**Background**

Small warehouses and shippers wrap loaded pallets in stretch film where they stand. Loads vary in size, and many are too heavy or too loose to carry to a fixed machine. These users need a self-propelled pallet stretch wrapper: a battery cart that drives round the standing load and winds film on to it. One person walks it from load to load. We plan 60 machines a year.

**Goals**

- Wrap loads up to 1.8 m high, pallet included, on footprints from 800 x 800 mm upward.
- Bring the film roll's lower edge to within 100 mm of the floor, so that the film grips the pallet.
- Follow the load without floor marks or a set-up for each size, and find the load's top unaided.
- Travel at 45 m/min or more, and raise the film at 4 m/min or more, both speeds set by hand.
- Let the user set the film's pull between 100 and 140 N.
- Wrap 50 loads on one charge and recharge within 12 hours.
- Let one person push the machine when it is dead.

**Constraints**

- Film rolls: 500 mm wide, 76 mm core, up to 250 mm across, up to 20 kg.
- Mains for charging: 220 V, 50 Hz, single phase, by an IEC C13 lead.
- 24 V system; the drives together are rated at no more than 600 W.
- A free aisle of 1.4 m round the load, and doors 2.5 m high.
- At most 300 kg without film.
- With a full roll at the top, it must not tip on a 10 degree slope.
- A push of 75 N anywhere on the front of the body stops travel. A foot under the descending film carriage stops the lift. After a stop, nothing restarts by itself.
- Flat, dry, dusty indoor floors.

The designer's answer:

**What one lap costs**

I take 160 N as the film's greatest pull, which leaves something over the 140 N asked. With a cart of about 250 kg and a 20 kg roll, rolling drag at 2 % is 270 x 9.81 x 0.02 = 53 N. The wheels must therefore give 213 N, or 12 N m each on a 225 mm wheel.

Of the 600 W allowed I give 400 W to travel and 200 W to the lift. A bought transaxle with a 3,000 rpm motor and 42:1 gearing turns the wheels at 71 rpm, which is 50 m/min. At 75 % efficiency it gives 20 N m a wheel. Two separate wheel motors would need their speeds matched in every corner; the transaxle's differential does that by itself. Its spring brake has a hand release at the rear, for pushing a dead machine. A switch on the release keeps the drives off until the brake is on again.

The roll hangs 345 mm behind the drive axle, so I put the two 21 kg batteries 339 mm ahead of it. By my estimate the centre of mass, with a full roll at the top, lies 155 mm ahead of the axle and 660 mm up. The controller's limit of 16 A gives 14.5 N m a wheel, or 258 N at the floor. With no film pulling, that lifts the nose with 170 N m, against 270 x 9.81 x 0.155 = 410 N m holding it down.

**Letting the load steer**

A steering motor with a distance sensor would follow a load too, but the 600 W are spent, and at 50 m/min a reading that is 0.1 s late is 83 mm of travel. I let the load steer instead. A pneumatic feeler wheel runs along it on an arm that is bolted to the steered fork, and a spring turns the fork toward the load.

With the wheels straight, the feeler stands 444 mm ahead of the kingpin and 689 mm to the right. The spring pulls about 340 N on a 108 mm lever. That is 37 N m, or 83 N sideways at the load. An eye bolt adjusts it. The arm is 30 mm square S355 tube with 3 mm walls. A 150 N knock, 0.65 m from its outer bolt, gives 98 N m and 44 MPa at the bolt's hole.

The feeler's underside can be set from 20 to 140 mm above the floor, and the arm has three positions, 52 mm apart, for loads that overhang their pallet. A released feeler would swing out hard, so a one-way damper lies beside the spring and a rubber buffer ends the swing. A sprung tiller turns the same fork by hand and carries the forward and reverse buttons.

**From the pallet's foot to 1.8 m**

The mast stands over the drive axle, with its foot 190 mm above the floor, yet the film must reach below 100. So the carriage frame hangs 247 mm below the trolley that carries it, and passes behind the chassis. Between the limit switches it travels 1,430 mm, and the film's edges reach from 80 to 2,010 mm.

I first consider a lifting screw. With a 5 mm lead, fine enough to hold the load by itself, it must turn at 800 rpm for 4 m/min. But a bar 16 mm thick at the root, in single end bearings 1.8 m apart, whirls at about 600. A closed 08B chain has no such limit, and it drives the carriage down as well as up. Trolley, carriage and roll come to some 51 kg, or 500 N. The worm gear motor's 33 N m on a sprocket of 38.6 mm pitch radius gives 855 N, at 5.3 m/min. Its 80:1 worm is sold as self-locking, so the lift has no brake; if a full roll creeps down in a travel test, the motor needs one.

The overhanging roll and carriage make about 125 N m. Over rollers 180 mm apart, two bearing at each end, that is 350 N a roller, and the film's sideways pull can about double it. On a 10 mm pin and 15.8 mm of bore, 700 N is 4.4 MPa. At 0.022 m/s that makes 0.1 MPa m/s, about the limit for dry acetal, so a wear test must show whether the bores need bushes. The mast is a folded channel of 3 mm S235, 140 mm wide, with folded rails screwed inside.

**Holding the film back**

Powered pre-stretch would save film, but it needs a third motor. I brake the film instead. It runs over a rubber-covered roller 90 mm across, whose friction ring has a mean radius of 45 mm. As that is also the film's radius, the pull is simply friction coefficient times spring force. A hand knob sets the spring from about 200 to 400 N. With a lighter brake on the core, I expect 90 to 160 N.

**Touch and stop**

A spring steel strap bows round the nose, with each end screwed to a pivoting shoe. A push bends the strap and turns a shoe. After 1 mm of play and 0.5 mm of plunger travel, 55 mm from the pivot, the switch opens: 1.6 degrees. Foam pads would need sensing all along them; the strap needs two switches.

A safety edge 30 mm deep runs under the carriage's rim. These contacts, the stop buttons and the charger's interlock lie in series ahead of a relay that holds itself. Only a fresh press on start makes it hold again; to back off, the reverse or up button feeds the drives' contactor just while pressed. A photocell on the carriage finds the load's top, and a timer sets the laps there.

**Sheet, bar and assembly**

Sixty machines a year don't pay for tools, so nearly everything is laser-cut and folded sheet or turned and sawn bar, welded where it never comes apart. The chassis is mostly 4.76 mm S235 and the cover 1.52 mm DC01. The few odd shapes, the roll's cone and the tiller's cap, are sintered in PA12. Motors, wheels, bearings, chain and switches are bought.

The transaxle goes in from below, then steering and electrics. The mast is built on the bench with its lift and wiring, bolted between two cheeks on the chassis, and wired up by one 18-pole plug. An energy chain behind the left rail feeds the carriage. The mast's fixed leads lie in trunking and clips, and the lift motor's lead leaves through a conduit. For service, ten screws free the cover, and the batteries slide out through a door on either side.

**Against the brief**

- Load height, film edge: met; 2,010 mm and 80 mm. The film laps a 144 mm pallet by 64 mm, but if the web necks in by 16 %, only 24 mm is left, whose grip is to be tested.
- Travel and lift speed: met; 50 and 5.3 m/min, each set by a dial.
- Drives and supply: met; 600 W at 24 V. The charger takes 220 V, 50 Hz through a C14 inlet, which fits the C13 lead.
- Film roll: met; a full one passes the opening in the carriage's upper shelf with 8 mm to spare.
- Film pull: to be tested, since it hangs on friction.
- Charge: to be tested. A load takes about 18 laps of 8.5 m, or 3 minutes at 12 A: 0.6 Ah. Fifty take 30 Ah of 65. The 8 A charger needs about 10 hours with its taper.
- Small footprints and aisle: to be tested. I estimate 76 mm of clearance at an 800 x 800 load's corners, and an aisle of 1.22 to 1.29 m by arm setting.
- Door height: met; 2,190 mm.
- Mass: estimated at 250 kg, to be weighed.
- Tipping: to be tested; atan(155/660) is 13 degrees. At the top, the film can also pull back with 160 N x 1.76 m = 282 N m. Of the 410 N m that hold the nose down, 128 N m are left. A limit of 28 A would give 452 N, 239 N more than film and drag take, and a hard start up there would lift the nose with 158 N m. So I set the controller to 16 A: of its 258 N, film and drag take 213 N, and the other 45 N lift the nose with only 30 N m. Starts are slower for it, and one against the full 160 N must be tested, since it stalls if drag reaches 3.7 %.
- Front contact: missed at the feeler, as told below, and above the bumper, where the cover's nose and the tiller need a contact that stops travel at 75 N; on the bumper, to be tested. There I expect 35 N from ahead, 25 N at the shoulder and 60 N beside the front wheels.
- Following the load, finding its top, foot under the carriage, restart and hand pushing: provided for, to be tested.
- Dusty floors: not shown; chain, trolley rollers and photocell lie open, and a run in dust must tell whether they need covers.

Two other weak spots have to go before release. The flank has no sensor, so nobody may stand between machine and load. It needs one that stops the machine before it crushes a leg, and a test must show that it does. Its place beside door, wheel and carriage has to be worked out, and a reach that covers the machine's run-on. The feeler has no switch, though it reaches 29 mm ahead of the bumper with the wheels straight, and further as they turn left. It needs a contact ahead of it that stops travel at 75 N or less. How that contact follows the wheel through its heights and the arm's three positions, gives way over the run-on and yet ignores the load has to be worked out. The model has neither the flank's sensor nor the feeler's contact, so both needs are missed.

Two smaller ones stay open. The lift may run on 7 to 13 mm after its switch, with 15 mm to the stop; I have to measure that with a full roll, and lengthen the trolley's cam if it needs more. Laps are timed, not counted, so a larger load gets fewer unless the timer is reset. To spare that set-up, the board needs a lap signal, which isn't in the model yet.

design.py (build123d, millimetres) builds the pieces and their assembly, and ends with product, the parts list, where each made piece names the folder of its shop programs. Its other words: bodies: what moves as one, the first standing still; joins: how the copies of a body hold; joints: a tree, each at 0 in the pose drawn; after: joints that move first; stops: copies that meet at the end of a range; loops: pins that close a linkage; couples: gears, screws, belts and cables; followers: pushed along until they touch; rolls: how it runs on the floor; springs: their two ends; cables: drawn only; order: each copy with the way it comes from, and how far; show: about six seconds of the product at work; along: threaded on before the wire is fixed; bends: pressed aside as the other moves; yearly: how many are made in a year; spec: the ratings, loads, sizes and flows of such a product; drives: what moves each axis; tools: tool points with their payload. Part 1 of 6:

FILE: design.py
"""Self-propelled pallet stretch wrapper. x runs rearward from the drive axle, y to the robot's right, z up."""
import functools
import math

from build123d import *


YEARLY = 60
X, Y, Z = Vector(1, 0, 0), Vector(0, 1, 0), Vector(0, 0, 1)
LEFT, RIGHT = -1, 1
SIDES = (LEFT, RIGHT)

# Stock sheet, and the inside radius that each is bent to
T_SKIN, T_LIGHT, T_MAST, T_PLATE, T_BRACKET, T_CHEEK, T_FACE = 1.52, 1.9, 3.04, 4.76, 6.35, 7.94, 9.53
T_SHIM, T_STRAP = 0.91, 0.91
R_SKIN, R_MAST, R_PLATE = 2, 3.2, 5
SEAM = 0.1  # root gap of a welded seam
CLEAR = {3: 3.4, 4: 4.5, 5: 5.5, 6: 6.6, 8: 9, 10: 11, 16: 17}  # clearance holes
PITCH = {3: 0.5, 4: 0.7, 5: 0.8, 6: 1, 8: 1.25, 10: 1.5, 16: 2}
CLINCH = {4: 5.4, 5: 6.4, 6: 8.7}  # holes for self-clinching nuts
LEAD_IN, TAP_DEPTH = 0.5, 18

# Cover, by its inside faces
COVER_Y, NOSE_Y = 298.5, 157
NOSE_X, CREASE_X, COVER_REAR = -820, -632, 140
HEM_Z, SHOULDER_Z, ROOF_Z = 320, 461, 551.5
COVER_SCREW_Z, COVER_SCREW_X, NOSE_SCREW_Y = 331, (-576, -236, 104), 112
COVER_NOTCH_X, COVER_NOTCH_Y, CONDUIT_X, CONDUIT_D = -77, 90, -112, 25  # the notch lifts off past the mast's bolts

# Chassis
DECK_Z, DECK_REAR, DECK_DROP, DECK_PLAY = 360, 135, 39, 0.5  # the cover's screws draw its skirt in by the play
UNDER_DECK = DECK_Z - T_PLATE
SIDE_Y, SILL_Z = 236, 55  # outer face and lower edge of the side plates
FRONT_X, ARM_GAP = -669, (-541, 192)  # the right front plate stays 25 clear of the feeler arm
TAIL = ((130, 252), (165, 252), (165, 213), (120, 213), (120, 175), (60, SILL_Z))
TAIL_LIP = 30  # folded inward from the top of the left plate's tail
BAY_FRONT, BAY_REAR, BAY_Y, BAY_Z = -527, -150, 294, 50
BAY_FLOOR = BAY_Z + T_PLATE
SHELF_REAR = 115
CHEEK_X, CHEEK_TOP, CHEEK_R, CHEEK_SLOT = (-62, 102), 703, 45, 45
DECK_GROMMETS = ((-400, 50), (-240, 50), (10, -180), (-600, -110))  # battery, traction, mains and bumper leads
GROMMET_HOLE, GROMMET_BORE, SMALL_HOLE, SMALL_BORE, HOSE_HOLE = 32, 24, 10, 6, 25
SHELF_LEAD, LOOP_LEAD = (200, -45), (10, 730)  # holes for the carriage's leads
ELBOW_AT, ELBOW_THREAD, HOSE_Y, HOSE_D = (55, 243), 25, -256, 18  # traction lead, over the left wheel
INLET_AT, INLET_HOLE, INLET_SCREWS = (-180, 292), (27.5, 32), 40  # IEC 60320 C14 with fuse drawer, under the deck's rear edge
INLET_PLATE, MAINS_D, MAINS_CLIPS = (-131, 262), 8, ((-60, -192), (-120, -192))
ISOLATOR_AT, CHARGE_LEAD_AT = (265, 300), (-4, 8)  # battery switch, in the bay's rear wall, and the charger's lead in its boot
EARTH_AT = (70, -140)
MOTOR_LEAD_AT, RELEASE_LEAD_AT = (-88, -120), (-110, -110)  # in the mast shelf, and in the deck

# Doors and batteries
DOOR_X, DOOR_Z = (-521, -159), (57, 316)
HINGE_X, HINGE_Y, HINGE_Z, HINGE_D, HINGE_H = -529, 304, (106, 270), 14, 44
HINGE_LEAF, DOOR_KNOB_AT = (26, 34), (-202, 229)  # leaves on the door and on the bay
CATCH, CATCH_Z, CATCH_SCREWS, CATCH_EAR = (46, 14, 13), 255, (35, 7.4), 3  # magnetic, above the batteries' way out
BATTERY, BATTERY_X = (167, 350, 175), (-423, -255)  # 12 V 65 Ah
BATTERY_STOP, BATTERY_PLAY = (8, 20, 300), 1.5  # a flat bar before and behind the pair, welded at its ends
POLE_AT, POLE_H = (55, 145), 6
STRAP_W, STRAP_FOOT, STRAP_SCREW_Y = 40, 36, 197
STRAP_PAD, STRAP_GAP = 6, 4  # foam, squeezed by a third

# Traction
WHEEL_D, WHEEL_W, WHEEL_RIM, WHEEL_HUB, WHEEL_Y, TREAD = 225, 50, 160, 54, 272, (-10, 0, 10)
AXLE_Z, AXLE_D, AXLE_SLOT = WHEEL_D / 2, 20, 26
AXLE_BOLT_AT, AXLE_FOOT, AXLE_TUBE_Y = (42, 205), 14, 228  # the transaxle hangs by two feet under the mast shelf
MOTOR_AT, MOTOR_D, GEARCASE_Y = (-88, 10), 100, (90, 160)
BRAKE_D, RELEASE_AT, RELEASE_ROD, RELEASE_SWING = 82, (-105, 150), (-40, 165), 10  # the brake is released by a rod at the rear
YOKE_W, RELEASE_SWITCH_AT, RELEASE_LUG_W = 8, (-58, 158), 28  # the release's yoke opens a switch in the stop circuit
TRACTION_WATTS, TRACTION_RPM, TRACTION_RATIO = 400, 3000, 42
TRACTION_AMPS, TRACTION_LIMIT = 22, 16  # a higher limit could lift the nose when the film pulls at the top
KEY, KEY_SINK, WHEEL_KEY = 6, 3.5, 40  # DIN 6885 for shafts of 17 to 22

# Steering: sizes from the kingpin, with the wheels straight
KINGPIN_X, STEERED, LOCK = -665, 35, 60
BOSS_D, BOSS_PILOT, BOSS_Z, BOSS_BORE, BOSS_PCD = 110, 75, (275, 395), 55, 94  # screwed under the deck, so that no weld draws its seats
KING_BEARING = (30, 62, 16)  # 6206-2RS
KING_COLLAR, KING_DRIVE, KING_FLATS, KING_THREAD, KING_BORE = 38, 24, 19, 28, 8
LEVER_R, LEVER_AT, LEVER_W, LEVER_HUB, LEVER_SPACER = 110, 105, 30, 50, 40
POST, HOOK_UP, POST_SPACER = (12, 40), 37, 22.5  # shoulder screw on the lever, the spring's height on it, and the tube under its hook
DAMPER, DAMPER_EYE = (18, 8, 282, 200), (22, 11.8)  # tube, rod, length when shut, stroke; eyes across and thick
DAMPER_AT, DAMPER_POST, DAMPER_PIN = (-315, 170), 25, (12, 12)  # beside the spring: let go, the feeler swings out at 1.4 m/s at most
STOP_D, STOP_R, STOP_TAP, LUG_X, LUG_W, LUG_H = 16, 45, 23, (30, 65), 20, 16  # a lug on the fork meets two screw heads under the boss
ANCHOR_AT, ANCHOR_W, TENSION_X, TENSION_L = (-55, 150), 30, -125, 200
BUFFER, BUFFER_STUD, BUFFER_POST, BUFFER_AT, BUFFER_ALONG = (50, 50), 28, 40, 56, 140  # rubber, which takes the arm 4 degrees before its stop
FORK_Y, FORK_X, FORK_Z, TOE = 30, (-202, 72), (146, 247), (-244, 180)
FORK_HOLES, FORK_HOLE_Z, FORK_HOLE_D, FORK_TIE = [-168 + 34 * k for k in range(7)], 212, 6, (55, 162)
TIE_TUBE, KING_TUBE = (16, 2.5), (38, 3.5)  # spacers, across and wall
TAIL_BAR = ((53, 120), 10, (185, 210))
FRONT_D, FRONT_W, FRONT_RIM, FRONT_HUB, FRONT_Y, FRONT_LEAD = 180, 45, 126, 52, 74, 40
FRONT_BAR, FRONT_THREAD = 25, 28

# Tiller
PIVOT_AT, PIVOT_D, PIVOT_PLAY, PIVOT_BLOCK = (-232, 161), 12, 0.1, 30
TILLER_D, TILLER_WALL, TILLER_LEAN, TILLER_FOOT = 26.9, 2.6, 10, 100
TILLER_R, TILLER_ARC, TILLER_END, TILLER_SWING = 580, 72, 90, 60
STUB_D, STUB_TOP, STUB_PILOT = 27, 62, 15  # the tiller's foot is solid where the spring's eye goes through it
EYE_UP, LEAD_UP, LEAD_HOLE = 50, 92, 8  # spring eye, and cable hole in the tube's side, from the pivot
SECTOR_R, SECTOR_AT, SECTOR_Y, STOP_HOLE = 48, 35, 13.5, 10.2
SECTOR_RIM, SECTOR_PAST, SECTOR_CORNER = 13, 25, 8  # the plate runs on so far outside the slot's middle, and so many degrees past its ends, which stop the tiller
HEAD, HEAD_WALL, HEAD_FROM, HEAD_TO, HEAD_CAP = 40, 2, 75, 178, 12
GRIP_D, GRIP_R, GRIP_FROM, GRIP_FOOT, GRIP_SPLAY, GRIP_AT = 12, 20, -60, 40, 32, 110
REVERSE_AT, HEAD_SCREW = 142, (10, 7)

# Feeler
ARM_ROOT, ARM_ANGLE, ARM, ARM_WALL = (-116, 45), 63, 30, 3
ARM_LOW, ARM_CRANK, ARM_R, ARM_SLOPE, ARM_HIGH, ARM_END = 352, 10, 90, 85, 256, 30  # so long that the cover passes a Euro pallet's corners at 95
ARM_FIRST_BOLT, ARM_STEP, ARM_SETTINGS, ARM_BUSH = 20, 52, 3, (14, 2.5)  # each step outward gives an overhanging load 30 more
FEELER_D, FEELER_W, FEELER_RIM, FEELER_HUB = 320, 90, 176, 56
FEELER_Z, FEELER_RANGE = 100, (-35, 85)  # the tyre's underside goes from 20 to 140 above the floor
VALVE_AT, VALVE_WAY, VALVE_L = Vector(50, -50, 12), Vector(-1, 1, 1.6).normalized(), 30
FEELER_PIN, FEELER_PIN_TOP, FEELER_BORE, FEELER_GROOVE = 20, 290, 17, (8.2, 2)  # the pin goes up and down with the wheel
SLEEVE_D, SLEEVE_L, SLEEVE_BORE, SLEEVE_HEAD = 25, 33, 20.5, (40, 20)  # welded through the arm
COLLARS = {20: (32, 14, 6), 25: (40, 16, 8)}  # DIN 705, by bore: across, width, set screw

# Bumper: each end of the strap turns a shoe, whose lever works a switch
BUMPER_R, BUMPER_X, BUMPER_Z, STRAP_END = 268, -965, (95, 165), -640
RUBBER_T, RUBBER_H, RUBBER_END = 6, 30, -665
SHOE_X, SHOE_D, SHOE_L, SHOE_SCREW_X, SHOE_SCREW_Z = -645, 22, 99.5, -654, (-18, -6, 6, 18)
SHOE_PIN, SHOE_TAP, SHOE_BUSH = 10, 14, (12, 9, 18, 1)  # the bush: across, long, its flange across and thick
TRIP_X, TRIP_W, PEG_X, PEG_L, REST_L = (-664, -630, -600, -545), 30, -555, 16, 30  # the lever, and the screws that seat its spring and stop it
POD_X, POD_Z, POD_FLANGE, POD_SCREW_AT = (-646, -537), (67, 175), 17, (-587, 10)
POD_EAR = ((0, 7), (-12, 7), (-12, 22), (0, 50))
BUMPER_SWITCH_X, BUMPER_SWITCH, SWITCH_NECK = -590, (30, 17, 25), (12, -13, 12)  # M12 x 1 neck, from and to
PLUNGER_D, PLUNGER_GAP, PLUNGER_TRAVEL = 6, 1, 5.5

# Mast
MAST_LENGTH, MAST_FOOT = 2000, 190
MAST_TOP = MAST_FOOT + MAST_LENGTH
MAST_FRONT, MAST_REAR, MAST_Y, MAST_CORNER = -72, 53, 70, 10
MAST_IN_X, MAST_IN_Y = MAST_FRONT + T_MAST, MAST_Y - T_MAST
MAST_BOLT_X, MAST_BOLT_Z, CHEEK_SCREW_AT = -3, (400, 617), (-52, 566)
CHEEK_Y = MAST_Y + T_SHIM + T_CHEEK  # outer face
SHIM_X, SHIM_Z = (-60, 30), (380, 690)  # picked to fill the gap between the masked faces of mast and cheek
RAIL_X, RAIL_Z, RAIL_LIP = (-45, 72), (280, 2040), 30
RAIL_SCREWS = [(x, 840 + 295 * k) for x in (-30, 34) for k in range(5)]
TRIM_REAR, TRIM_GAP_Y, TRIM_FOOT, TRIM_NOTCH = 125, 36, 365, (74, 2080, 2168)
TRIM_SCREWS = [(60, 841 + 215 * k) for k in range(6)]
CAP_DROP, CAP_PLAY, CAP_SCREW_Z, CAP_SCREW_X, CAP_SCREW_Y = 26, 0.3, 2175, (-45, 43), 42
CONDUIT_Z, CLIP_AT = (635, 1892), (-44, 1106)
TRUNKING, TRUNKING_Y, TRUNKING_Z = (16, 25, 1.2), -7, ((700, 1405), (1500, 1845))  # for the fixed leads
CARRIER_X, CARRIER_R, CARRIER_D, CARRIER_Z, CARRIER_BIGHT = 98, 48, 15, 1106, 360  # the carriage's energy chain, behind the rails
CARRIER_END, CARRIER_SCREWS, CARRIER_OUT = (36, 40, 3), ((-9, 32), (9, 32)), 10.5  # its end brackets

# Lift
SHAFT_X, SHAFT_Z, SHAFT_D, SHAFT_END = 10, 2122, 20, -103.3
GEARBOX_Y, GEARBOX_HUB, GEARBOX_BORE, GEARBOX_BOLTS, WORM_OFFSET = 137, 78, 18, 61.5, 40  # worm gearbox, size 40, with output flange
LIFT_RPM, LIFT_RATIO, LIFT_TORQUE = 1750, 80, 33
SHAFT_KEYS = ((10, 25), (GEARBOX_Y, 36))  # middle and length
FLANGE_BOLTS = 90  # UCFL204
CHAIN_PITCH, CHAIN_LINKS, CHAIN_ROLLER, CHAIN_H, CHAIN_IN, CHAIN_W, TEETH = 12.7, 314, 8.51, 11.8, 7.75, 14.5, 19  # ISO 606 08B-1
PITCH_R = CHAIN_PITCH / 2 / math.sin(math.pi / TEETH)
IDLER_Z = SHAFT_Z - (CHAIN_LINKS - TEETH) * CHAIN_PITCH / 2
IDLER_W, TAKE_UP, TAKE_UP_Y = 14, 16, 50
LIFT_RANGE, LIFT_RUN_ON = (-165, 1295), 15  # the limit switches open so far before the stops
TROLLEY_Z, TROLLEY_H, TROLLEY_Y, TROLLEY_NOSE, TROLLEY_REAR = 465, 240, 30, -36.5, 170
CAM, CAM_RAMP, CAM_PRESS = (20, 55), (4, 7), 2.2  # a tongue at each end of the left cheek works a switch
KEEPER, KEEPER_HOLE, KEEPER_GAP = (8, 50), 13.5, 0.3  # shoulder screw before the chain: it tightens on the left cheek, and its head rides in the right one
STOP_NOSE = -60  # the right cheek's ends meet the stops
ROLLER_D, ROLLER_FLANGE, ROLLER_W, ROLLER_PLAY, ROLLER_IN = 40, 50, 23, 0.4, 30
ROLLER_BORE, ROLLER_POCKET = 10.1, (17, 15.8)
LIFT_STOP, LIFT_STOP_Y, LIFT_STOP_L, STUD_Y = (38, 50, 5), 3.5, 40, 10  # channel, on two studs and a shim that is picked to set the switch against its cam
SWITCH_OUT, SWITCH_SWING = 27, 6.8  # the limit switch's middle from the channel's back, and its lever's swing
GUARD_X, GUARD_W, GUARD_H, GUARD_FOOT, GUARD_SCREW_AT = (30, 60), 22, 150, ((54, 90), 25), (75, 16)  # over the idler's nip
FACE_Y, FACE_SCREWS = 55, [(y, z) for y in (-42, 42) for z in (30, 210)]

# V3 microswitch with roller lever, from its data sheet
V3_L = 27.8  # body length
V3_H = 15.9  # body height
V3_T = 10.3  # body thickness
V3_HOLE = 3.1  # mounting holes
V3_HX = 22.2  # holes' distance along the body
V3_HY = 10.3  # holes' distance across the body
V3_PLUNGER = 6.3  # plunger's place along the body, from its middle
V3_FREE = 10.75  # plunger's top above the body's middle, free
V3_TAB = 4.8  # width of the push-on terminals
V3_TAB_T = 0.5  # terminals' thickness
V3_TAB_L = 8  # terminals' length
V3_HINGE = -11.5  # lever's hinge along the body, from its middle
V3_TILT = 6.89  # lever's slope when free
V3_LEVER = 25  # lever's length from its hinge to its tip or to the roller's axis
V3_ROLLER = 4.8  # roller's diameter, 0 for a plain lever

# Film carriage
FRAME_Y, FRAME_Z, FRAME_REAR = (-75, 300), (223, 765), 430  # z: the inside faces of its shelves
ROLL_AT, ROLL_Z, ROLL_W, ROLL_D, CORE_BORE, CORE_D = (345, 25), 230, 500, 176, 76, 88  # stretch film, 76 mm core, to 250 across
CONE_D, CONE_H, CONE_HUB, CONE_RIBS, CONE_RIB = (88, 58), 32, 52, 8, 12  # too steep to wedge in the core
HUB_FLANGE, HUB_NOSE, HUB_TOP, HUB_PLAY = 4, (60, 18), 274, 0.3  # the hub hangs over its foot, so that the film starts close above the shelf
FOOT_H, FOOT_RELIEF, FOOT_PCD, FOOT_TURN, FOOT_TAP = 28, (16.5, 5), 40, 15, 14  # on button screws: nothing under the shelf takes the safety edge's stroke
SPINDLE_D, SPINDLE_TOP, SPINDLE_STUDS = 25, 769, (26, 44)  # for cores of 500 to 520
NECK_D, NECK_Z, NECK_FLATS = 20, 736, 17  # the flats keep the brake from turning its knob, and take a spanner
LINING_D, LINING_T, CUP_D, CUP_H, CUP_POCKET = 55, 3, 55, 24, (29, 14)
POST_AT, POST_D = (215, -58), 12
BRAKE_ROLLER_AT, BRAKE_TUBE, SLEEVE_T = (270, 215), (80, 3), 5
GUIDE_ROLLER_AT, GUIDE_TUBE = (390, 270), (50, 2)
FILM_BEARING, FLOAT_BEARING = (12, 32, 10), (15, 32, 9)  # a 6201 below locates each roller; the inner ring of the 6002 above slides on the axle
FILM_ROLLER_L, PLUG_LIP, PLUG_L = 522, 4, 20
PLUG_RELIEF, PLUG_BORE = (26, 1), 17  # the shoulder touches the outer ring only
TUBE_SKIM, TUBE_SEAT = 0.5, 18  # each tube is faced, and bored so much wider and so deep for its plugs
AXLE_FIT, ROLLER_SPACER = 0.01, (18, 12.3, T_MAST)  # the axle's screw clamps the lower inner ring between its shoulder and this spacer
SPACER_TUBE, CUP_BORE, AXLE_HOLE, SLEEVE_PLAY = (16, 1.5), 20.5, 15.5, 0.3
DISC_D, DISC_BORE, DISC_LINING_T, BRAKE_PIN = 110, 70, 5, (28, 6, 16)  # a plate presses on the roller's friction ring, and a pin keeps it from turning
THRUST_D, THRUST_FLANGE, THRUST_PILOT, THRUST_Z = 22, 30, 20, (775, 779, 787)  # the sleeve between spring and plate
BRAKE_STOP_Z, BRAKE_AXLE_TOP, BRAKE_SPRING_TOP = 815, 852, 826.5  # the axle's shoulder ends the knob's travel
SAFETY_EDGE, SPLITTER_AT = (20, 30), (-45, 725)
HOOD_X, HOOD_Y, HOOD_H = (182, 222), (-72, -32), 46

# Control box; devices by their place on the panel, from its middle
BOX_W, BOX_H, BOX_Y, BOX_Z, BOX_LIP = 185, 330, (-78.5, 24), 1532, 20
BOX_X = MAST_FRONT - BOX_W / 2
PANEL_SCREWS = [(u, v) for u in (-81.5, 81.5) for v in (-153, 0, 153)]
LAMP_AT, STOP_AT, METER_AT, TIMER_AT, TWIN_AT = (0, 122), (0, -121), (-42, 76), (42, 76), (-42, -70)
BUTTONS_AT, DIALS_AT = ((-42, 26), (-42, -22)), ((42, 2), (42, -46))
DEVICE_HOLE, METER_HOLE, TIMER_HOLE = 22.5, (42, 22), (45, 45)  # IEC 60947-5-1 and DIN 43700 cut-outs
BOX_BOLTS, BOX_LEAD = [(y, z) for y in (-28, 12) for z in (-120, 120)], (-8, -80)
BOARD, BOARD_HOLES, BOARD_V, STANDOFF = (140, 120, 1.6), [(a * u, b * v) for u, v in ((22, 43), (65, 54)) for a in SIDES for b in SIDES], 20, 8
TERMINAL_PITCH, TERMINAL_V = 3.5, 53  # sockets for keyed screw plugs along the board's upper and lower edge, by their ways
PANEL_LEADS = {"Meter": 2, "Up": 2, "Down": 2, "Start": 4, "Lamp": 2, "Emergency": 4, "Travel speed": 3, "Lift speed": 3, "Timer": 4}
MAST_LEADS = {"Base": 16, "Lower limit": 2, "Upper limit": 2, "Carriage": 5}

# Power units on their tray: middle, length, width, height
TRAY_X, TRAY_Y, TRAY_H, TRAY_FOOT = (-550, -185), (-265, 25), 20, 25
UNITS = {
    "Charger": ((-305, -212), 190, 95, 55),
    "Traction controller": ((-465, -90), 130, 95, 45),
    "Lift controller": ((-305, -90), 100, 70, 35),
    "Contactor": ((-368, -10), 60, 50, 60),
    "Fuse block": ((-490, -212), 60, 40, 30),
    "Terminal strip": ((-478, -10), 100, 40, 32),
    "Mast socket": ((-256, -10), 100, 43, 32),
}
UNIT_EAR, PLUG_AT, PLUG_INSERT = 8, 14, (56, 27, 12)

# Coil springs: wire, outside, active coils, free length
STEERING_SPRING, TILLER_SPRING = (4.5, 40, 61, 350), (3.2, 22, 36, 155)
BUMPER_SPRING, CORE_SPRING, BRAKE_SPRING = (1, 14, 7, 42), (2.2, 28, 3, 30), (3.5, 28, 6, 59)

# What follows from the sizes
STEERING = Location((KINGPIN_X, 0, 0), (0, 0, -STEERED))
TILLER = STEERING * Location((PIVOT_AT[0], 0, PIVOT_AT[1]), (0, -TILLER_LEAN, 0))  # z up the tube's foot
TILLER_HEAD = TILLER * Pos(TILLER_R, 0, TILLER_FOOT) * Rot(0, TILLER_ARC, 0) * Pos(-TILLER_R, 0, 0)  # z along its straight end
FEELER_ARM = STEERING * Location((*ARM_ROOT, FORK_Z[1] - ARM / 2), (0, 0, 180 - ARM_ANGLE))  # x along the arm
ARM_RISE = 2 * ARM_R * (1 - math.cos(math.radians(ARM_CRANK))) + ARM_SLOPE * math.sin(math.radians(ARM_CRANK))
ARM_REACH = ARM_LOW + 2 * ARM_R * math.sin(math.radians(ARM_CRANK)) + ARM_SLOPE * math.cos(math.radians(ARM_CRANK)) + ARM_HIGH
ARM_HOLES = [ARM_FIRST_BOLT + ARM_STEP * k for k in range(ARM_SETTINGS + 1)]  # in the fork's top; the arm's two bolts take any pair of neighbours
ARM_BOLTS = ARM_HOLES[:2]
FEELER = FEELER_ARM * Pos(ARM_REACH, 0, ARM / 2 - FORK_Z[1])  # on the floor under the pin
SLEEVE_Z = FORK_Z[1] - ARM + ARM_RISE  # the arm's underside
HEIGHT_SCREW_Z = SLEEVE_Z - SLEEVE_HEAD[1] / 2
FORK_IN = FORK_Y - T_BRACKET
FORK_TOP = FORK_Z[1] + T_FACE
LEVER_Z = BOSS_Z[1] + T_PLATE
LEVER_TOP = LEVER_Z + T_CHEEK
LEVER_END = Vector(LEVER_R, 0).rotate(Axis.Z, LEVER_AT)
HOOK_Z = LEVER_TOP + HOOK_UP
BOSS_SCREWS = [Vector(BOSS_PCD / 2, 0).rotate(Axis.Z, 45 + 90 * k) for k in range(4)]
BUFFER_TURN = 90 - ARM_ANGLE - BUFFER_AT
BUFFER_SEAT = Location((KINGPIN_X, 0, 0), (0, 0, -BUFFER_AT)) * Location((*ARM_ROOT, FORK_Z[1] - ARM / 2), (0, 0, 90 - ARM_ANGLE)) * Pos(ARM / 2 + BUFFER[1], BUFFER_ALONG)  # x along its post
BUFFER_POST_L = (BAY_FRONT - BUFFER_SEAT.position.X) / math.cos(math.radians(BUFFER_TURN))
STOP_ANGLE = LOCK + math.degrees(math.asin((LUG_W + STOP_D) / 2 / STOP_R))
STOPS = [Vector(STOP_R, 0).rotate(Axis.Z, s * STOP_ANGLE) for s in SIDES]
SECTOR_PIN = (PIVOT_AT[0] + SECTOR_R * math.cos(math.radians(SECTOR_AT)), PIVOT_AT[1] + SECTOR_R * math.sin(math.radians(SECTOR_AT)))
BUMPER_MID, POD_MID = sum(BUMPER_Z) / 2, sum(POD_Z) / 2
TRIP_Y = BUMPER_R - T_BRACKET  # the lever's inner face
SHOE_Y, POD_Y = TRIP_Y - SHOE_D / 2, TRIP_Y + REST_L + T_MAST
SHOE_PIN_L = POD_Z[1] - POD_Z[0] - 2 * T_MAST
POD_SCREWS = [(POD_SCREW_AT[0], z + s * POD_SCREW_AT[1]) for s, z in zip(SIDES, POD_Z)]
BUMPER_SPRING_L = TRIP_Y - SIDE_Y
RELEASE_LUG_Y = RELEASE_AT[0] - YOKE_W / 2 - BUMPER_SPRING_L  # its face toward the yoke
AXLE_BOLTS = [(a * AXLE_BOLT_AT[0], b * AXLE_BOLT_AT[1]) for b in SIDES for a in SIDES]
GUARD_SCREWS = [(GUARD_SCREW_AT[0], s * GUARD_SCREW_AT[1]) for s in SIDES]
ROLLERS = [(x, z) for x in (RAIL_X[0] + T_MAST + ROLLER_D / 2 + ROLLER_PLAY, RAIL_X[1] - T_MAST - ROLLER_D / 2 - ROLLER_PLAY) for z in (ROLLER_IN, TROLLEY_H - ROLLER_IN)]
KEEPER_X = SHAFT_X + PITCH_R - CHAIN_H / 2 - KEEPER_GAP - KEEPER[0] / 2
KEEPER_Z = [TROLLEY_Z + TROLLEY_H / 2 + lift for lift in (0, LIFT_RANGE[0])]  # ways in to the chain keeper: on the bench, and on the machine
LIFT_STOP_Z = [TROLLEY_Z + TROLLEY_H / 2 + end + s * (TROLLEY_H + LIFT_STOP_L) / 2 for s, end in zip(SIDES, LIFT_RANGE)]
LIFT_STOP_X = MAST_IN_X + T_SHIM
SWITCH_HOLES, SWITCH_HINGE = [(s * V3_HX / 2, -s * V3_HY / 2) for s in SIDES], (V3_HINGE, V3_H / 2 + 0.25)
SWITCH_ROLLER = Vector(SWITCH_HINGE) + Vector(V3_LEVER, 1.2 + V3_ROLLER / 2).rotate(Axis.Z, V3_TILT)
CAM_X = LIFT_STOP_X + SWITCH_OUT + SWITCH_ROLLER.Y + V3_ROLLER / 2 - CAM_PRESS
STUDS = [(LIFT_STOP_Y + s * STUD_Y, z) for z in LIFT_STOP_Z for s in SIDES]
CARRIER_Y = (TROLLEY_Y + CARRIER_OUT - 2 * CARRIER_R, TROLLEY_Y + CARRIER_OUT)  # its fixed and its moving leg
CONE_OUT = CONE_H * (CONE_D[0] - CORE_BORE) / (CONE_D[0] - CONE_D[1])  # how far a cone stands out of the core
FOOT_TOP = FRAME_Z[0] + FOOT_H
FOOT_SCREWS = [Vector(FOOT_PCD / 2, 0).rotate(Axis.Z, FOOT_TURN + 120 * k) for k in range(3)]
CUP_Z = ROLL_Z + ROLL_W + CONE_OUT + LINING_T
CORE_SPRING_Z = (CUP_Z + CUP_H - CUP_POCKET[1], CUP_Z + CUP_H + 5)
ROLLER_TOP = FRAME_Z[0] + ROLLER_SPACER[2] + FILM_ROLLER_L
GUIDE_TOP = FRAME_Z[1] + 10  # the axle goes through the shelf
SHELF_RIM = [(TROLLEY_REAR, FRAME_Y[0]), (TROLLEY_REAR + 70, FRAME_Y[0]), (ROLL_AT[0] + 15, ROLL_AT[1] - 45), (ROLL_AT[0] + 45, ROLL_AT[1] - 15),
             (FRAME_REAR, FRAME_Y[1] - 70), (FRAME_REAR, FRAME_Y[1]), (TROLLEY_REAR, FRAME_Y[1])]  # the lower shelf's outline
PANEL = Plane((BOX_X, BOX_Y[0] - T_SKIN, BOX_Z), X, -Y).location  # its front face
BOX_BACK = Plane((BOX_X, BOX_Y[1], BOX_Z + BOARD_V), X, -Y).location  # its outer face, z into the box
COVER_PLAN = [(DECK_REAR, COVER_Y), (CREASE_X, COVER_Y), (NOSE_X, NOSE_Y), (NOSE_X, -NOSE_Y), (CREASE_X, -COVER_Y), (DECK_REAR, -COVER_Y)]
COVER_SECTION = [(-COVER_Y, HEM_Z), (-COVER_Y, SHOULDER_Z), (-NOSE_Y, ROOF_Z), (NOSE_Y, ROOF_Z), (COVER_Y, SHOULDER_Z), (COVER_Y, HEM_Z)]
CORNER_OUT = Vector(NOSE_Y - COVER_Y, CREASE_X - NOSE_X).normalized()  # square to the right corner facet
COVER_SCREWS = [  # on the cover's inside face, and the way out
    *[(Vector(x, s * COVER_Y, COVER_SCREW_Z), Y * s) for s in SIDES for x in COVER_SCREW_X],
    *[(Vector(NOSE_X, s * NOSE_SCREW_Y, COVER_SCREW_Z), -X) for s in SIDES],
    *[(Vector((CREASE_X + NOSE_X) / 2, s * (COVER_Y + NOSE_Y) / 2, COVER_SCREW_Z), Vector(CORNER_OUT.X, s * CORNER_OUT.Y)) for s in SIDES],
]
TRAY_SCREWS = [(x, y) for x in (TRAY_X[0] - TRAY_FOOT / 2 - 2, TRAY_X[1] + TRAY_FOOT / 2 + 2) for y in (TRAY_Y[0] + 20, TRAY_Y[1] - 60)]
UNIT_SCREWS = [(x + s * (length / 2 + UNIT_EAR), y) for (x, y), length, _, _ in UNITS.values() for s in SIDES]
GEARBOX_SCREWS = [(SHAFT_X + a * GEARBOX_BOLTS / 2, SHAFT_Z + b * GEARBOX_BOLTS / 2) for a in SIDES for b in SIDES]
BOARD_TERMINALS = {
    name: (TERMINAL_PITCH * (sum(list(row.values())[:k]) + k + ways / 2 - (sum(row.values()) + len(row) - 1) / 2), v)
    for row, v in ((PANEL_LEADS, TERMINAL_V), (MAST_LEADS, -TERMINAL_V)) for k, (name, ways) in enumerate(row.items())
}


# ---------------------------------------------------------------- features that many pieces share

def at(point, way=Z):
    """A place whose z axis points that way."""
    return Plane(Vector(point), z_dir=way).location


def spot(place, *point):
    """A point of a sub-assembly, in the product."""
    return (place * Pos(*point)).position


def heading(place, way):
    return spot(place, *way) - place.position


def across(y):
    """The upright plane at y; it extrudes to the left."""
    return Plane.XZ.offset(-y)


def block(x, y, z, mode=Mode.ADD):
    with Locations((sum(x) / 2, sum(y) / 2, sum(z) / 2)):
        Box(abs(x[1] - x[0]), abs(y[1] - y[0]), abs(z[1] - z[0]), mode=mode)


def pins(d, way, length, *starts, mode=Mode.ADD):
    with Locations(*[at(p, way) for p in starts]):
        Cylinder(d / 2, length, align=(Align.CENTER, Align.CENTER, Align.MIN), mode=mode)


def holes(d, way, depth, *mouths):
    pins(d, way, depth, *mouths, mode=Mode.SUBTRACT)


def outline(points, radius=0):
    with BuildSketch() as sketch:
        with BuildLine():
            Polyline(*points, close=True)
        make_face()
        if radius:
            fillet(sketch.vertices(), radius)
    return sketch.sketch


def turned(profile, mode=Mode.ADD):
    """Revolves a closed (radius, z) profile about z."""
    revolve(Plane.XZ * outline(profile), Axis.Z, mode=mode)


def beside(points, gap):
    """The same open line, moved sideways to its left."""
    line = [Vector(p) for p in points]
    left = [(b - a).normalized().rotate(Axis.Z, 90) for a, b in zip(line, line[1:])]
    return [p + (m + n) * (gap / (1 + m.dot(n))) for p, m, n in zip(line, left[:1] + left, left + left[-1:])]


def bent(points, t, r):
    """Section of a folded sheet: the points run along one face, and the metal lies to their left."""
    near, far = [Vector(p) for p in points], beside(points, t)
    with BuildSketch() as section:
        add(outline(near + far[::-1]))
        for a, b, c, d in zip(near, near[1:], near[2:], far[1:]):
            inner, outer = (d, b) if (b - a).cross(c - b).Z > 0 else (b, d)
            fillet(section.vertices().sort_by_distance(inner)[0], r)
            fillet(section.vertices().sort_by_distance(outer)[0], r + t)
    return section.sketch


def flange(a, b, top, drop, t, r):
    """Folds a flange down from the edge a to b of a level plate, which lies to the edge's left."""
    a, b = Vector(a) + Z * top, Vector(b) + Z * top
    along = (b - a).normalized()
    plane = Plane(a, along.cross(Z), -along)
    with BuildSketch() as section:
        add(bent([(r + t, -drop), (r + t, 0), (-t, 0)], t, r))
    extrude(plane * section.sketch, (b - a).length, along)


def keyseat(length):
    with BuildSketch() as seat:
        SlotOverall(length, KEY, rotation=90)
    return seat.sketch


def make_plate(points, t, radius=0):
    """A plain upright plate, from y = 0 to t."""
    with BuildPart() as plate:
        with BuildSketch(across(t)):
            add(outline(points, radius))
        extrude(amount=t)
    return plate.part


def make_tube(d, bore, length):
    with BuildPart() as tube:
        with BuildSketch():
            Circle(d / 2)
            if bore:
                Circle(bore / 2, mode=Mode.SUBTRACT)
        extrude(amount=length)
    return tube.part


def make_pipe(size, length):
    d, wall = size
    return make_tube(d, d - 2 * wall, length)


def bearing_seat(size):
    """(radius, depth) of an N7 seat with its lead-in."""
    r = size[1] / 2 - 0.01
    return [(r + LEAD_IN, 0), (r, LEAD_IN), (r, size[2])]


def make_spring(size, length):
    wire, outer, _, _ = size
    return make_tube(outer, outer - 2 * wire, length)


def make_hooked_spring(size, length):
    wire, outer, _, _ = size
    mean = outer - wire
    with BuildPart() as spring:
        add(Pos(0, 0, mean) * make_spring(size, length - 2 * mean))
        for centre, way in ((mean / 2, 1), (length - mean / 2, -1)):
            with BuildSketch(Plane.XY.offset(centre)):
                with Locations((mean / 2, 0)):
                    Circle(0.48 * wire)
            revolve(axis=Axis((0, 0, centre), Y * way), revolution_arc=180)
            pins(0.96 * wire, Z * way, mean / 2 + 1, (-mean / 2, 0, centre))
        block((-outer, outer), (-outer, outer), (0, length), Mode.INTERSECT)
    return spring.part


# ---------------------------------------------------------------- chassis

def make_deck():
    edge = beside(COVER_PLAN, DECK_PLAY + R_PLATE + T_PLATE)
    with BuildPart() as deck:
        with BuildSketch(Plane.XY.offset(UNDER_DECK)):
            add(outline(edge))
        extrude(amount=T_PLATE)
        for a, b in zip(edge, edge[1:]):  # the cover is screwed to these
            relief = (b - a).normalized() * T_PLATE
            flange(a + relief, b - relief, DECK_Z, DECK_DROP, T_PLATE, R_PLATE)
        notch = CHEEK_Y + SEAM
        block((MAST_FRONT - 2, DECK_REAR), (-notch, notch), (UNDER_DECK, DECK_Z), Mode.SUBTRACT)
        holes(BOSS_PILOT + 0.4, -Z, T_PLATE, (KINGPIN_X, 0, DECK_Z))
        holes(CLEAR[8], -Z, T_PLATE, *[Vector(KINGPIN_X, 0, DECK_Z) + point for point in BOSS_SCREWS])
        holes(GROMMET_HOLE, -Z, T_PLATE, *[(x, y, DECK_Z) for x, y in DECK_GROMMETS])
        holes(SMALL_HOLE, -Z, T_PLATE, (*RELEASE_LEAD_AT, DECK_Z))
        holes(4, -Z, T_PLATE, *[(x, y, DECK_Z) for x, y in (*TRAY_SCREWS, *MAINS_CLIPS)])
        holes(5, -Z, T_PLATE, (*EARTH_AT, DECK_Z))
        for point, out in COVER_SCREWS:
            holes(CLINCH[6], -out, T_PLATE + 1, point)
    return deck.part


def make_battery_bay():
    with BuildPart() as bay:
        with BuildSketch(across(BAY_Y)):
            add(bent([(BAY_FRONT, UNDER_DECK), (BAY_FRONT, BAY_Z), (BAY_REAR, BAY_Z), (BAY_REAR, UNDER_DECK)], T_PLATE, R_PLATE))
        extrude(amount=2 * BAY_Y)
        for s in SIDES:  # room for the deck's flanges
            block((BAY_FRONT, BAY_REAR), (s * (BAY_Y - 7), s * BAY_Y), (DECK_Z - DECK_DROP - 1, DECK_Z), Mode.SUBTRACT)
        holes(CLINCH[6], Z, T_PLATE, *[(x, s * STRAP_SCREW_Y, BAY_Z) for x in BATTERY_X for s in SIDES])
        holes(HOSE_HOLE, -X, T_PLATE, (BAY_REAR, HOSE_Y, ELBOW_AT[1]))
        holes(DEVICE_HOLE, -X, T_PLATE, (BAY_REAR, *ISOLATOR_AT))
        holes(3, -X, T_PLATE, *[(BAY_REAR, s * (BAY_Y - CATCH_SCREWS[1]), CATCH_Z + k * CATCH_SCREWS[0] / 2) for s in SIDES for k in SIDES])
    return bay.part


def make_front_plate(side):
    front, low = POD_X[0], POD_Z[0] - POD_FLANGE
    top = [(FRONT_X, UNDER_DECK), (FRONT_X, POD_Z[1]), (front, POD_Z[1])] if side == LEFT else [(ARM_GAP[0], UNDER_DECK), ARM_GAP, (front, ARM_GAP[1])]
    with BuildPart() as plate:
        add(make_plate([(front, low), (BAY_FRONT, low), (BAY_FRONT, UNDER_DECK), *top], T_PLATE))
        holes(6, Y, T_PLATE, *[(x, 0, z) for x, z in POD_SCREWS])
        holes(CLEAR[6], Y, T_PLATE, (PEG_X, 0, BUMPER_MID))
        holes(SWITCH_NECK[0] + 0.5, Y, T_PLATE, (BUMPER_SWITCH_X, 0, BUMPER_MID))
    return plate.part


def make_rear_plate(side):
    tail = TAIL if side == LEFT else TAIL[-2:]  # the right one stays 50 clear of the carriage
    with BuildPart() as plate:
        with BuildSketch(across(T_PLATE)):
            add(outline([(BAY_REAR, SILL_Z), (BAY_REAR, UNDER_DECK), (tail[0][0], UNDER_DECK), *tail]))
            with Locations((0, SILL_Z)):  # the axle goes in from below
                SlotCenterToCenter(2 * (AXLE_Z - SILL_Z), AXLE_SLOT, rotation=90, mode=Mode.SUBTRACT)
            if side == LEFT:
                with Locations(ELBOW_AT):
                    Circle(ELBOW_THREAD / 2 + 0.25, mode=Mode.SUBTRACT)
        extrude(amount=T_PLATE)
        if side == LEFT:
            (x0, top), (x1, _), root = *TAIL[:2], TAIL[0][1] - R_PLATE - 2 * T_PLATE
            block((x0, x1), (0, T_PLATE), (root, top), Mode.SUBTRACT)
            with BuildSketch(Plane.YZ.offset(x0 + T_PLATE)):
                add(bent([(TAIL_LIP, top), (0, top), (0, root)], T_PLATE, R_PLATE))
            extrude(amount=x1 - x0 - T_PLATE)
    return plate.part


def make_inlet_plate():
    with BuildPart() as plate:
        block((SHELF_REAR - T_PLATE, SHELF_REAR), (T_PLATE - SIDE_Y, INLET_PLATE[0]), (INLET_PLATE[1], UNDER_DECK))
        with BuildSketch(Plane.YZ.offset(SHELF_REAR)):
            with Locations(INLET_AT):
                Rectangle(*INLET_HOLE)
                with GridLocations(INLET_SCREWS, 0, 2, 1):
                    Circle(1.5)
        extrude(amount=-T_PLATE, mode=Mode.SUBTRACT)
    return plate.part


def make_mast_shelf():
    half = SIDE_Y - T_PLATE
    with BuildPart() as shelf:
        block((BAY_REAR, SHELF_REAR), (-half, half), (-T_PLATE, 0))
        holes(36, -Z, T_PLATE, *[(SHAFT_X, s * TAKE_UP_Y, 0) for s in SIDES])  # for the chain's take-up screws
        holes(GROMMET_HOLE, -Z, T_PLATE, (*MOTOR_LEAD_AT, 0))
        holes(CLEAR[10], -Z, T_PLATE, *[(x, y, 0) for x, y in AXLE_BOLTS])
        holes(6, -Z, T_PLATE, *[(x, y, 0) for x, y in GUARD_SCREWS])
    return shelf.part


def make_release_lug():
    """Hangs under the mast shelf, and carries the brake release's switch."""
    (x, z), half, top = RELEASE_SWITCH_AT, RELEASE_LUG_W / 2, MAST_FOOT - T_PLATE
    with BuildPart() as lug:
        add(make_plate([(x - half, z - half), (x + half, z - half), (x + half, top), (x - half, top)], T_PLATE))
        holes(SWITCH_NECK[0] + 0.5, Y, T_PLATE, (x, 0, z))
    return lug.part


def make_mast_cheek():
    with BuildPart() as cheek:
        with BuildSketch(across(T_CHEEK)) as face:
            add(outline([(CHEEK_X[0], MAST_FOOT), (CHEEK_X[1], MAST_FOOT), (CHEEK_X[1], CHEEK_TOP), (CHEEK_X[0], CHEEK_TOP)]))
            fillet(face.vertices().group_by(Axis.Y)[-1].sort_by(Axis.X)[-1], CHEEK_R)
            with Locations((MAST_BOLT_X, MAST_BOLT_Z[1] + CHEEK_SLOT / 2)):
                SlotCenterToCenter(CHEEK_SLOT, CLEAR[10], rotation=90, mode=Mode.SUBTRACT)
        extrude(amount=T_CHEEK)
        holes(CLEAR[10], Y, T_CHEEK, (MAST_BOLT_X, 0, MAST_BOLT_Z[0]))
        holes(CLEAR[6], Y, T_CHEEK, (CHEEK_SCREW_AT[0], 0, CHEEK_SCREW_AT[1]))
        holes(16, Y, T_CHEEK, (KEEPER_X, 0, KEEPER_Z[1]))  # under the cover
    return cheek.part


def make_mast_shim():
    (x0, x1), (z0, z1) = SHIM_X, SHIM_Z
    with BuildPart() as shim:
        add(make_plate([(x0, z0), (x1, z0), (x1, z1), (x0, z1)], T_SHIM, 3))
        holes(CLEAR[10], Y, T_SHIM, *[(MAST_BOLT_X, 0, z) for z in MAST_BOLT_Z])
        holes(CLEAR[6], Y, T_SHIM, (CHEEK_SCREW_AT[0], 0, CHEEK_SCREW_AT[1]))
    return shim.part


def boss_profile():
    """(radius, z) of its outside, from the pilot's end to the face under the deck."""
    length, pilot, shoulder = BOSS_Z[1] - BOSS_Z[0], BOSS_PILOT / 2, UNDER_DECK - BOSS_Z[0]
    return [(pilot - 1, length), (pilot, length - 1), (pilot, shoulder), (BOSS_D / 2, shoulder)]


def make_steering_boss():
    outside, seat = boss_profile(), [*bearing_seat(KING_BEARING), (BOSS_BORE / 2, KING_BEARING[2])]
    with BuildPart() as boss:
        turned([*outside, (BOSS_D / 2, 0), *seat, *[(u, outside[0][1] - z) for u, z in seat[::-1]]])
        holes(8, -Z, TAP_DEPTH, *[point + Z * outside[-1][1] for point in BOSS_SCREWS])
        holes(10, Z, STOP_TAP, *STOPS)
    return boss.part


def make_buffer_post():
    with BuildPart() as post:
        pins(BUFFER_POST, X, BUFFER_POST_L + BUFFER_POST, (0, 0, 0))
        split(bisect_by=Plane((BUFFER_POST_L, 0, 0), z_dir=X.rotate(Axis.Z, -BUFFER_TURN)), keep=Keep.BOTTOM)
        holes(10, X, BUFFER_STUD + 3, (0, 0, 0))
    return post.part


def make_steering_lug():
    with BuildPart() as lug:
        block(LUG_X, (-LUG_W / 2, LUG_W / 2), (0, LUG_H))
    return lug.part


def make_spring_anchor():
    with BuildPart() as anchor:
        block((0, ANCHOR_W), (-ANCHOR_W / 2, ANCHOR_W / 2), (0, HOOK_Z - DECK_Z + ANCHOR_W / 2))
        holes(CLEAR[10], X, ANCHOR_W, (0, 0, HOOK_Z - DECK_Z))
    return anchor.part


def make_damper_post():
    high = LEVER_TOP - DECK_Z
    with BuildPart() as post:
        pins(DAMPER_POST, Z, high, (0, 0, 0))
        holes(10, -Z, STOP_TAP, (0, 0, high))
    return post.part


def make_door():
    with BuildPart() as door:
        add(make_plate([(DOOR_X[0], DOOR_Z[0]), (DOOR_X[1], DOOR_Z[0]), (DOOR_X[1], DOOR_Z[1]), (DOOR_X[0], DOOR_Z[1])], T_LIGHT, 2))
        holes(CLEAR[8], Y, T_LIGHT, (DOOR_KNOB_AT[0], 0, DOOR_KNOB_AT[1]))
    return door.part


def make_battery_strap():
    half, high = BATTERY[1] / 2 + R_SKIN, BATTERY[2] + STRAP_GAP
    with BuildPart() as strap:
        with BuildSketch(Plane.YZ):
            add(bent([(-half - STRAP_FOOT, 0), (-half, 0), (-half, high), (half, high), (half, 0), (half + STRAP_FOOT, 0)], T_LIGHT, R_SKIN))
        extrude(amount=STRAP_W / 2, both=True)
        holes(CLEAR[6], Z, T_LIGHT, *[(0, s * STRAP_SCREW_Y, 0) for s in SIDES])
    return strap.part


def make_battery_stop():
    with BuildPart() as stop:
        wide, high, length = BATTERY_STOP
        block((-wide / 2, wide / 2), (-length / 2, length / 2), (0, high))
    return stop.part


def make_power_tray():
    (x0, x1), under = TRAY_X, TRAY_H - T_LIGHT
    with BuildPart() as tray:
        with BuildSketch(across(TRAY_Y[1])):
            add(bent([(x0 - TRAY_FOOT, 0), (x0, 0), (x0, under), (x1, under), (x1, 0), (x1 + TRAY_FOOT, 0)], T_LIGHT, R_SKIN))
        extrude(amount=TRAY_Y[1] - TRAY_Y[0])
        holes(CLEAR[4], Z, T_LIGHT, *[(x, y, 0) for x, y in TRAY_SCREWS])
        holes(CLINCH[4], -Z, T_LIGHT, *[(x, y, TRAY_H) for x, y in UNIT_SCREWS])
    return tray.part


# ---------------------------------------------------------------- cover

def cover_holes():
    for point, out in COVER_SCREWS:
        holes(CLEAR[6], out, T_SKIN + 2, point - out)


def make_cover_shell():
    with BuildPart() as shell:
        with BuildSketch(Plane.YZ.offset(CREASE_X)):
            add(bent(COVER_SECTION, T_SKIN, R_SKIN))
        extrude(amount=COVER_REAR - CREASE_X)
        with BuildSketch(Plane.XY.offset(ROOF_Z)):  # notched round the mast and the conduit
            add(outline([(COVER_NOTCH_X, -COVER_NOTCH_Y), (COVER_REAR, -COVER_NOTCH_Y), (COVER_REAR, COVER_NOTCH_Y), (COVER_NOTCH_X, COVER_NOTCH_Y)]))
            with Locations((MAST_FRONT, 0)):
                SlotCenterToCenter(2 * (MAST_FRONT - CONDUIT_X), CONDUIT_D + 7)
        extrude(amount=T_SKIN, mode=Mode.SUBTRACT)
        cover_holes()
    return shell.part

def make_cover_nose():
    ridge, brow = Vector(CREASE_X, ROOF_Z), Vector(NOSE_X, SHOULDER_Z)
    with BuildPart() as nose:
        with BuildSketch(across(NOSE_Y)):
            add(bent([(NOSE_X, HEM_Z), brow, ridge + (brow - ridge).normalized() * SEAM], T_SKIN, R_SKIN))
        extrude(amount=2 * NOSE_Y)
        cover_holes()
    return nose.part


def make_cover_corner(side):
    rear, front, apex = Vector(CREASE_X, COVER_Y, SHOULDER_Z), Vector(NOSE_X, NOSE_Y, SHOULDER_Z), Vector(CREASE_X, NOSE_Y, ROOF_Z)
    along = (front - rear).normalized()
    normal = (front - rear).cross(apex - rear).normalized()
    with BuildPart() as corner:
        with BuildSketch(Plane(Vector(CREASE_X, COVER_Y, 0) + along * SEAM, -CORNER_OUT, along)):
            add(bent([(0, HEM_Z), (0, SHOULDER_Z), ((rear - apex).dot(CORNER_OUT), ROOF_Z)], T_SKIN, R_SKIN))
        extrude(amount=(front - rear).length - 2 * SEAM)
        for a, b in ((apex, rear), (front, apex)):  # the facet is a triangle
            inward = normal.cross(b - a).normalized()
            split(bisect_by=Plane(a + inward * SEAM, z_dir=inward), keep=Keep.TOP)
        cover_holes()
        if side == LEFT:
            mirror(about=Plane.XZ, mode=Mode.REPLACE)
    return corner.part


def make_cover_end():
    _, _, _, ridge, shoulder, hem = map(Vector, COVER_SECTION)
    with BuildPart() as end:
        with BuildSketch(Plane.YZ) as face:
            add(outline([(COVER_NOTCH_Y, HEM_Z), (COVER_NOTCH_Y, ridge.Y), ridge, shoulder, hem]))
            fillet([face.vertices().sort_by_distance(p)[0] for p in (ridge, shoulder)], R_SKIN)
        extrude(amount=T_SKIN / 2, both=True)
    return end.part


# ---------------------------------------------------------------- steering, tiller and feeler

def make_fork_cheek(side):
    (x0, x1), (z0, z1), hub = FORK_X, FORK_Z, -FRONT_LEAD
    drop = [(hub - 60, z0), (hub - 22, FRONT_D / 2 - 24), (hub + 22, FRONT_D / 2 - 24), (hub + 60, z0)]  # behind the wheel
    with BuildPart() as cheek:
        add(make_plate([(x1, z1), (x0, z1), (x0, TOE[1]), (TOE[0] - 2, TOE[1]), (TOE[0] - 2, z0), *drop, (x1, z0)], T_BRACKET, 2))
        holes(FORK_HOLE_D, Y, T_BRACKET, *[(x, 0, FORK_HOLE_Z) for x in FORK_HOLES])  # settings of the tiller's spring
        holes(CLEAR[10], Y, T_BRACKET, (FORK_TIE[0], 0, FORK_TIE[1]))
        holes(PIVOT_D + 0.3, Y, T_BRACKET, (PIVOT_AT[0], 0, PIVOT_AT[1]))
        holes(FRONT_BAR + 2 * SEAM, Y, T_BRACKET, (hub, 0, FRONT_D / 2))
        if side == RIGHT:
            holes(STOP_HOLE, Y, T_BRACKET, (SECTOR_PIN[0], 0, SECTOR_PIN[1]))
    return cheek.part


def make_fork_top():
    root, way = Vector(ARM_ROOT), Vector(-1, 0).rotate(Axis.Z, -ARM_ANGLE)
    tip, ahead = root + way * (ARM_HOLES[-1] + 18), way.rotate(Axis.Z, 90)
    tongue = [tip + ahead * ARM, tip - ahead * ARM / 2, root + way * (ARM_BOLTS[1] + 18) - ahead * ARM / 2]  # flush with the arm on the buffer's side
    with BuildPart() as top:
        with BuildSketch():
            add(outline([(FORK_X[1], FORK_Y), (FORK_X[1], -FORK_Y), (FORK_X[0], -FORK_Y), (FORK_X[0], FORK_Y), *tongue, (-FRONT_LEAD, FORK_Y)], 6))
            Circle(KING_BEARING[0] / 2 + SEAM, mode=Mode.SUBTRACT)
            with Locations(*[root + way * s for s in ARM_HOLES]):
                Circle(CLEAR[8] / 2, mode=Mode.SUBTRACT)
        extrude(amount=T_FACE)
    return top.part


def make_tail_bar():
    with BuildPart() as bar:
        block(TAIL_BAR[0], (-TAIL_BAR[1], 0), TAIL_BAR[2])
    return bar.part


def kingpin_profile():
    """(radius, z) from the foot to the tip: spigot, collar, bearing seat, drive for the lever, thread."""
    seat, top, tip = KING_BEARING[0] / 2, LEVER_Z - LEAD_IN, LEVER_TOP + KING_THREAD
    return [(seat - LEAD_IN, FORK_Z[1]), (seat, FORK_Z[1] + LEAD_IN), (seat, FORK_TOP), (KING_COLLAR / 2, FORK_TOP), (KING_COLLAR / 2, BOSS_Z[0]),
            (seat, BOSS_Z[0]), (seat, top - LEAD_IN), (seat - LEAD_IN, top), (KING_DRIVE / 2, top), (KING_DRIVE / 2, LEVER_TOP - LEAD_IN),
            (8, LEVER_TOP - LEAD_IN), (8, tip - 1.5), (6.5, tip)]


def make_kingpin():
    profile = kingpin_profile()
    with BuildPart() as pin:
        turned([(KING_BORE / 2, profile[0][1]), *profile, (KING_BORE / 2, profile[-1][1])])  # bored for the tiller's lead
        for s in SIDES:
            block((s * KING_FLATS / 2, s * KING_DRIVE), (-KING_DRIVE, KING_DRIVE), (LEVER_Z - LEAD_IN, LEVER_TOP), Mode.SUBTRACT)
    return pin.part


def make_kingpin_spacer():
    return make_pipe(KING_TUBE, BOSS_Z[1] - BOSS_Z[0] - 2 * KING_BEARING[2])


def make_lever_spacer():
    """Stands on the upper bearing's inner ring, and lifts the lever clear of the boss."""
    return make_tube(LEVER_SPACER, KING_BEARING[0] + 0.3, T_PLATE)


def make_spring_lever():
    with BuildPart() as lever:
        with BuildSketch():
            Circle(LEVER_HUB / 2)
            with Locations(LEVER_END / 2):
                SlotCenterToCenter(LEVER_R, LEVER_W, rotation=LEVER_AT)
        extrude(amount=T_CHEEK)
        with BuildSketch():  # fits the kingpin's flats
            Circle(KING_DRIVE / 2 + 0.1)
            Rectangle(KING_FLATS + 0.2, LEVER_HUB, mode=Mode.INTERSECT)
        extrude(amount=T_CHEEK, mode=Mode.SUBTRACT)
        holes(10, Z, T_CHEEK, LEVER_END)
    return lever.part


def make_post_spacer():
    """Stands on the damper's eye, and keeps the spring's hook up."""
    return make_pipe(SPACER_TUBE, POST_SPACER)


def front_axle_profile():
    """(radius, z) from the middle to one end."""
    shoulder, seat = FRONT_Y - FRONT_HUB / 2 - 0.2, FRONT_Y + FRONT_HUB / 2 + 0.2
    r, tip = AXLE_D / 2 - 0.03, seat + FRONT_THREAD
    return [(FRONT_BAR / 2, shoulder), (r, shoulder), (r, seat - LEAD_IN), (r - LEAD_IN, seat), (8, seat), (8, tip - 1.5), (6.5, tip)]


def make_front_axle():
    end = front_axle_profile()
    with BuildPart() as axle:
        turned([(0, -end[-1][1]), *[(r, -z) for r, z in end[::-1]], *end, (0, end[-1][1])])
    return axle.part


def make_fork_spacer():
    return make_pipe(TIE_TUBE, 2 * FORK_IN)


def make_pivot_block():
    half = FORK_IN - 0.4
    with BuildPart() as pivot:
        Box(PIVOT_BLOCK, 2 * half, PIVOT_BLOCK)
        holes(PIVOT_D + PIVOT_PLAY, Y, 2 * half, (0, -half, 0))
    return pivot.part


def make_tiller_sector():
    start = SECTOR_AT - TILLER_LEAN  # the stop screw, seen from the leaning tiller
    play, half = math.degrees(0.2 / SECTOR_R), PIVOT_BLOCK / 2
    with BuildPart() as sector:
        with BuildSketch(across(T_FACE)) as face:
            with BuildLine():
                rim = CenterArc((0, 0), SECTOR_R + SECTOR_RIM, start - TILLER_SWING - SECTOR_PAST, TILLER_SWING + 2 * SECTOR_PAST)
                Polyline(rim @ 1, (half, half), (half, -half), rim @ 0)
            make_face()
            fillet(face.vertices().sort_by(Axis.X)[-2:], SECTOR_CORNER)
            with BuildLine(mode=Mode.PRIVATE) as path:
                CenterArc((0, 0), SECTOR_R, start - TILLER_SWING + play, TILLER_SWING - 2 * play)
            SlotArc(path.wire(), 10.4, mode=Mode.SUBTRACT)
        extrude(amount=T_FACE)
    return sector.part


def tiller_foot_profile():
    """(radius, z) of the pilot that goes into the tube, from its end."""
    pilot, tip = TILLER_D / 2 - TILLER_WALL - 0.2, STUB_TOP + STUB_PILOT
    return [(pilot - 1, tip), (pilot, tip - 1), (pilot, STUB_TOP), (STUB_D / 2, STUB_TOP)]


def make_tiller_foot():
    profile = tiller_foot_profile()
    with BuildPart() as foot:
        turned([(0, profile[0][1]), *profile, (STUB_D / 2, PIVOT_BLOCK / 2), (0, PIVOT_BLOCK / 2)])
        holes(CLEAR[6], X, STUB_D, (-STUB_D / 2, 0, EYE_UP))
    return foot.part


def make_tiller_tube():
    with BuildPart() as tube:
        with BuildLine(Plane.XZ) as path:
            Line((0, STUB_TOP), (0, TILLER_FOOT))
            arc = JernArc((0, TILLER_FOOT), (0, 1), TILLER_R, -TILLER_ARC)
            PolarLine(arc @ 1, TILLER_END, 90 - TILLER_ARC)
        with BuildSketch(Plane.XY.offset(STUB_TOP)):
            Circle(TILLER_D / 2)
            Circle(TILLER_D / 2 - TILLER_WALL, mode=Mode.SUBTRACT)
        sweep(path=path.wire())
        holes(LEAD_HOLE, Y, TILLER_D, (0, 0, LEAD_UP))
    return tube.part


def grip_lengths():
    """The three straights of half the hand loop: beside the tube, splayed, and across to the head."""
    splay = math.radians(GRIP_SPLAY)
    out = (GRIP_AT - GRIP_FROM - GRIP_FOOT - GRIP_R * (2 * math.sin(splay) + 1)) / math.cos(splay)
    wide = (TILLER_D + GRIP_D) / 2 + GRIP_R + out * math.sin(splay) - 2 * GRIP_R * math.cos(splay)
    return GRIP_FOOT, out, wide - HEAD / 2


def make_tiller_grip():
    foot, out, back = grip_lengths()
    beside_tube = (TILLER_D + GRIP_D) / 2
    with BuildPart() as grip:
        with BuildLine(Plane.YZ) as path:
            first = Line((beside_tube, GRIP_FROM), (beside_tube, GRIP_FROM + foot))
            bend = JernArc(first @ 1, (0, 1), GRIP_R, -GRIP_SPLAY)
            leg = PolarLine(bend @ 1, out, 90 - GRIP_SPLAY)
            corner = JernArc(leg @ 1, leg % 1, GRIP_R, 90 + GRIP_SPLAY)
            PolarLine(corner @ 1, back, 180)
        with BuildSketch(Plane((0, beside_tube, GRIP_FROM))):
            Circle(GRIP_D / 2)
        sweep(path=path.wire())
    return grip.part


def make_tiller_head():
    with BuildPart() as head:
        with BuildSketch(Plane.XY.offset(HEAD_FROM)):
            RectangleRounded(HEAD, HEAD, 2 * HEAD_WALL)
            RectangleRounded(HEAD - 2 * HEAD_WALL, HEAD - 2 * HEAD_WALL, HEAD_WALL, mode=Mode.SUBTRACT)
        extrude(amount=HEAD_TO - HEAD_FROM)
        holes(DEVICE_HOLE, Y, HEAD, (0, 0, REVERSE_AT))
        holes(CLEAR[4], Y, 2 * HEAD, (HEAD_SCREW[0], -HEAD, HEAD_TO - HEAD_SCREW[1]))
    return head.part
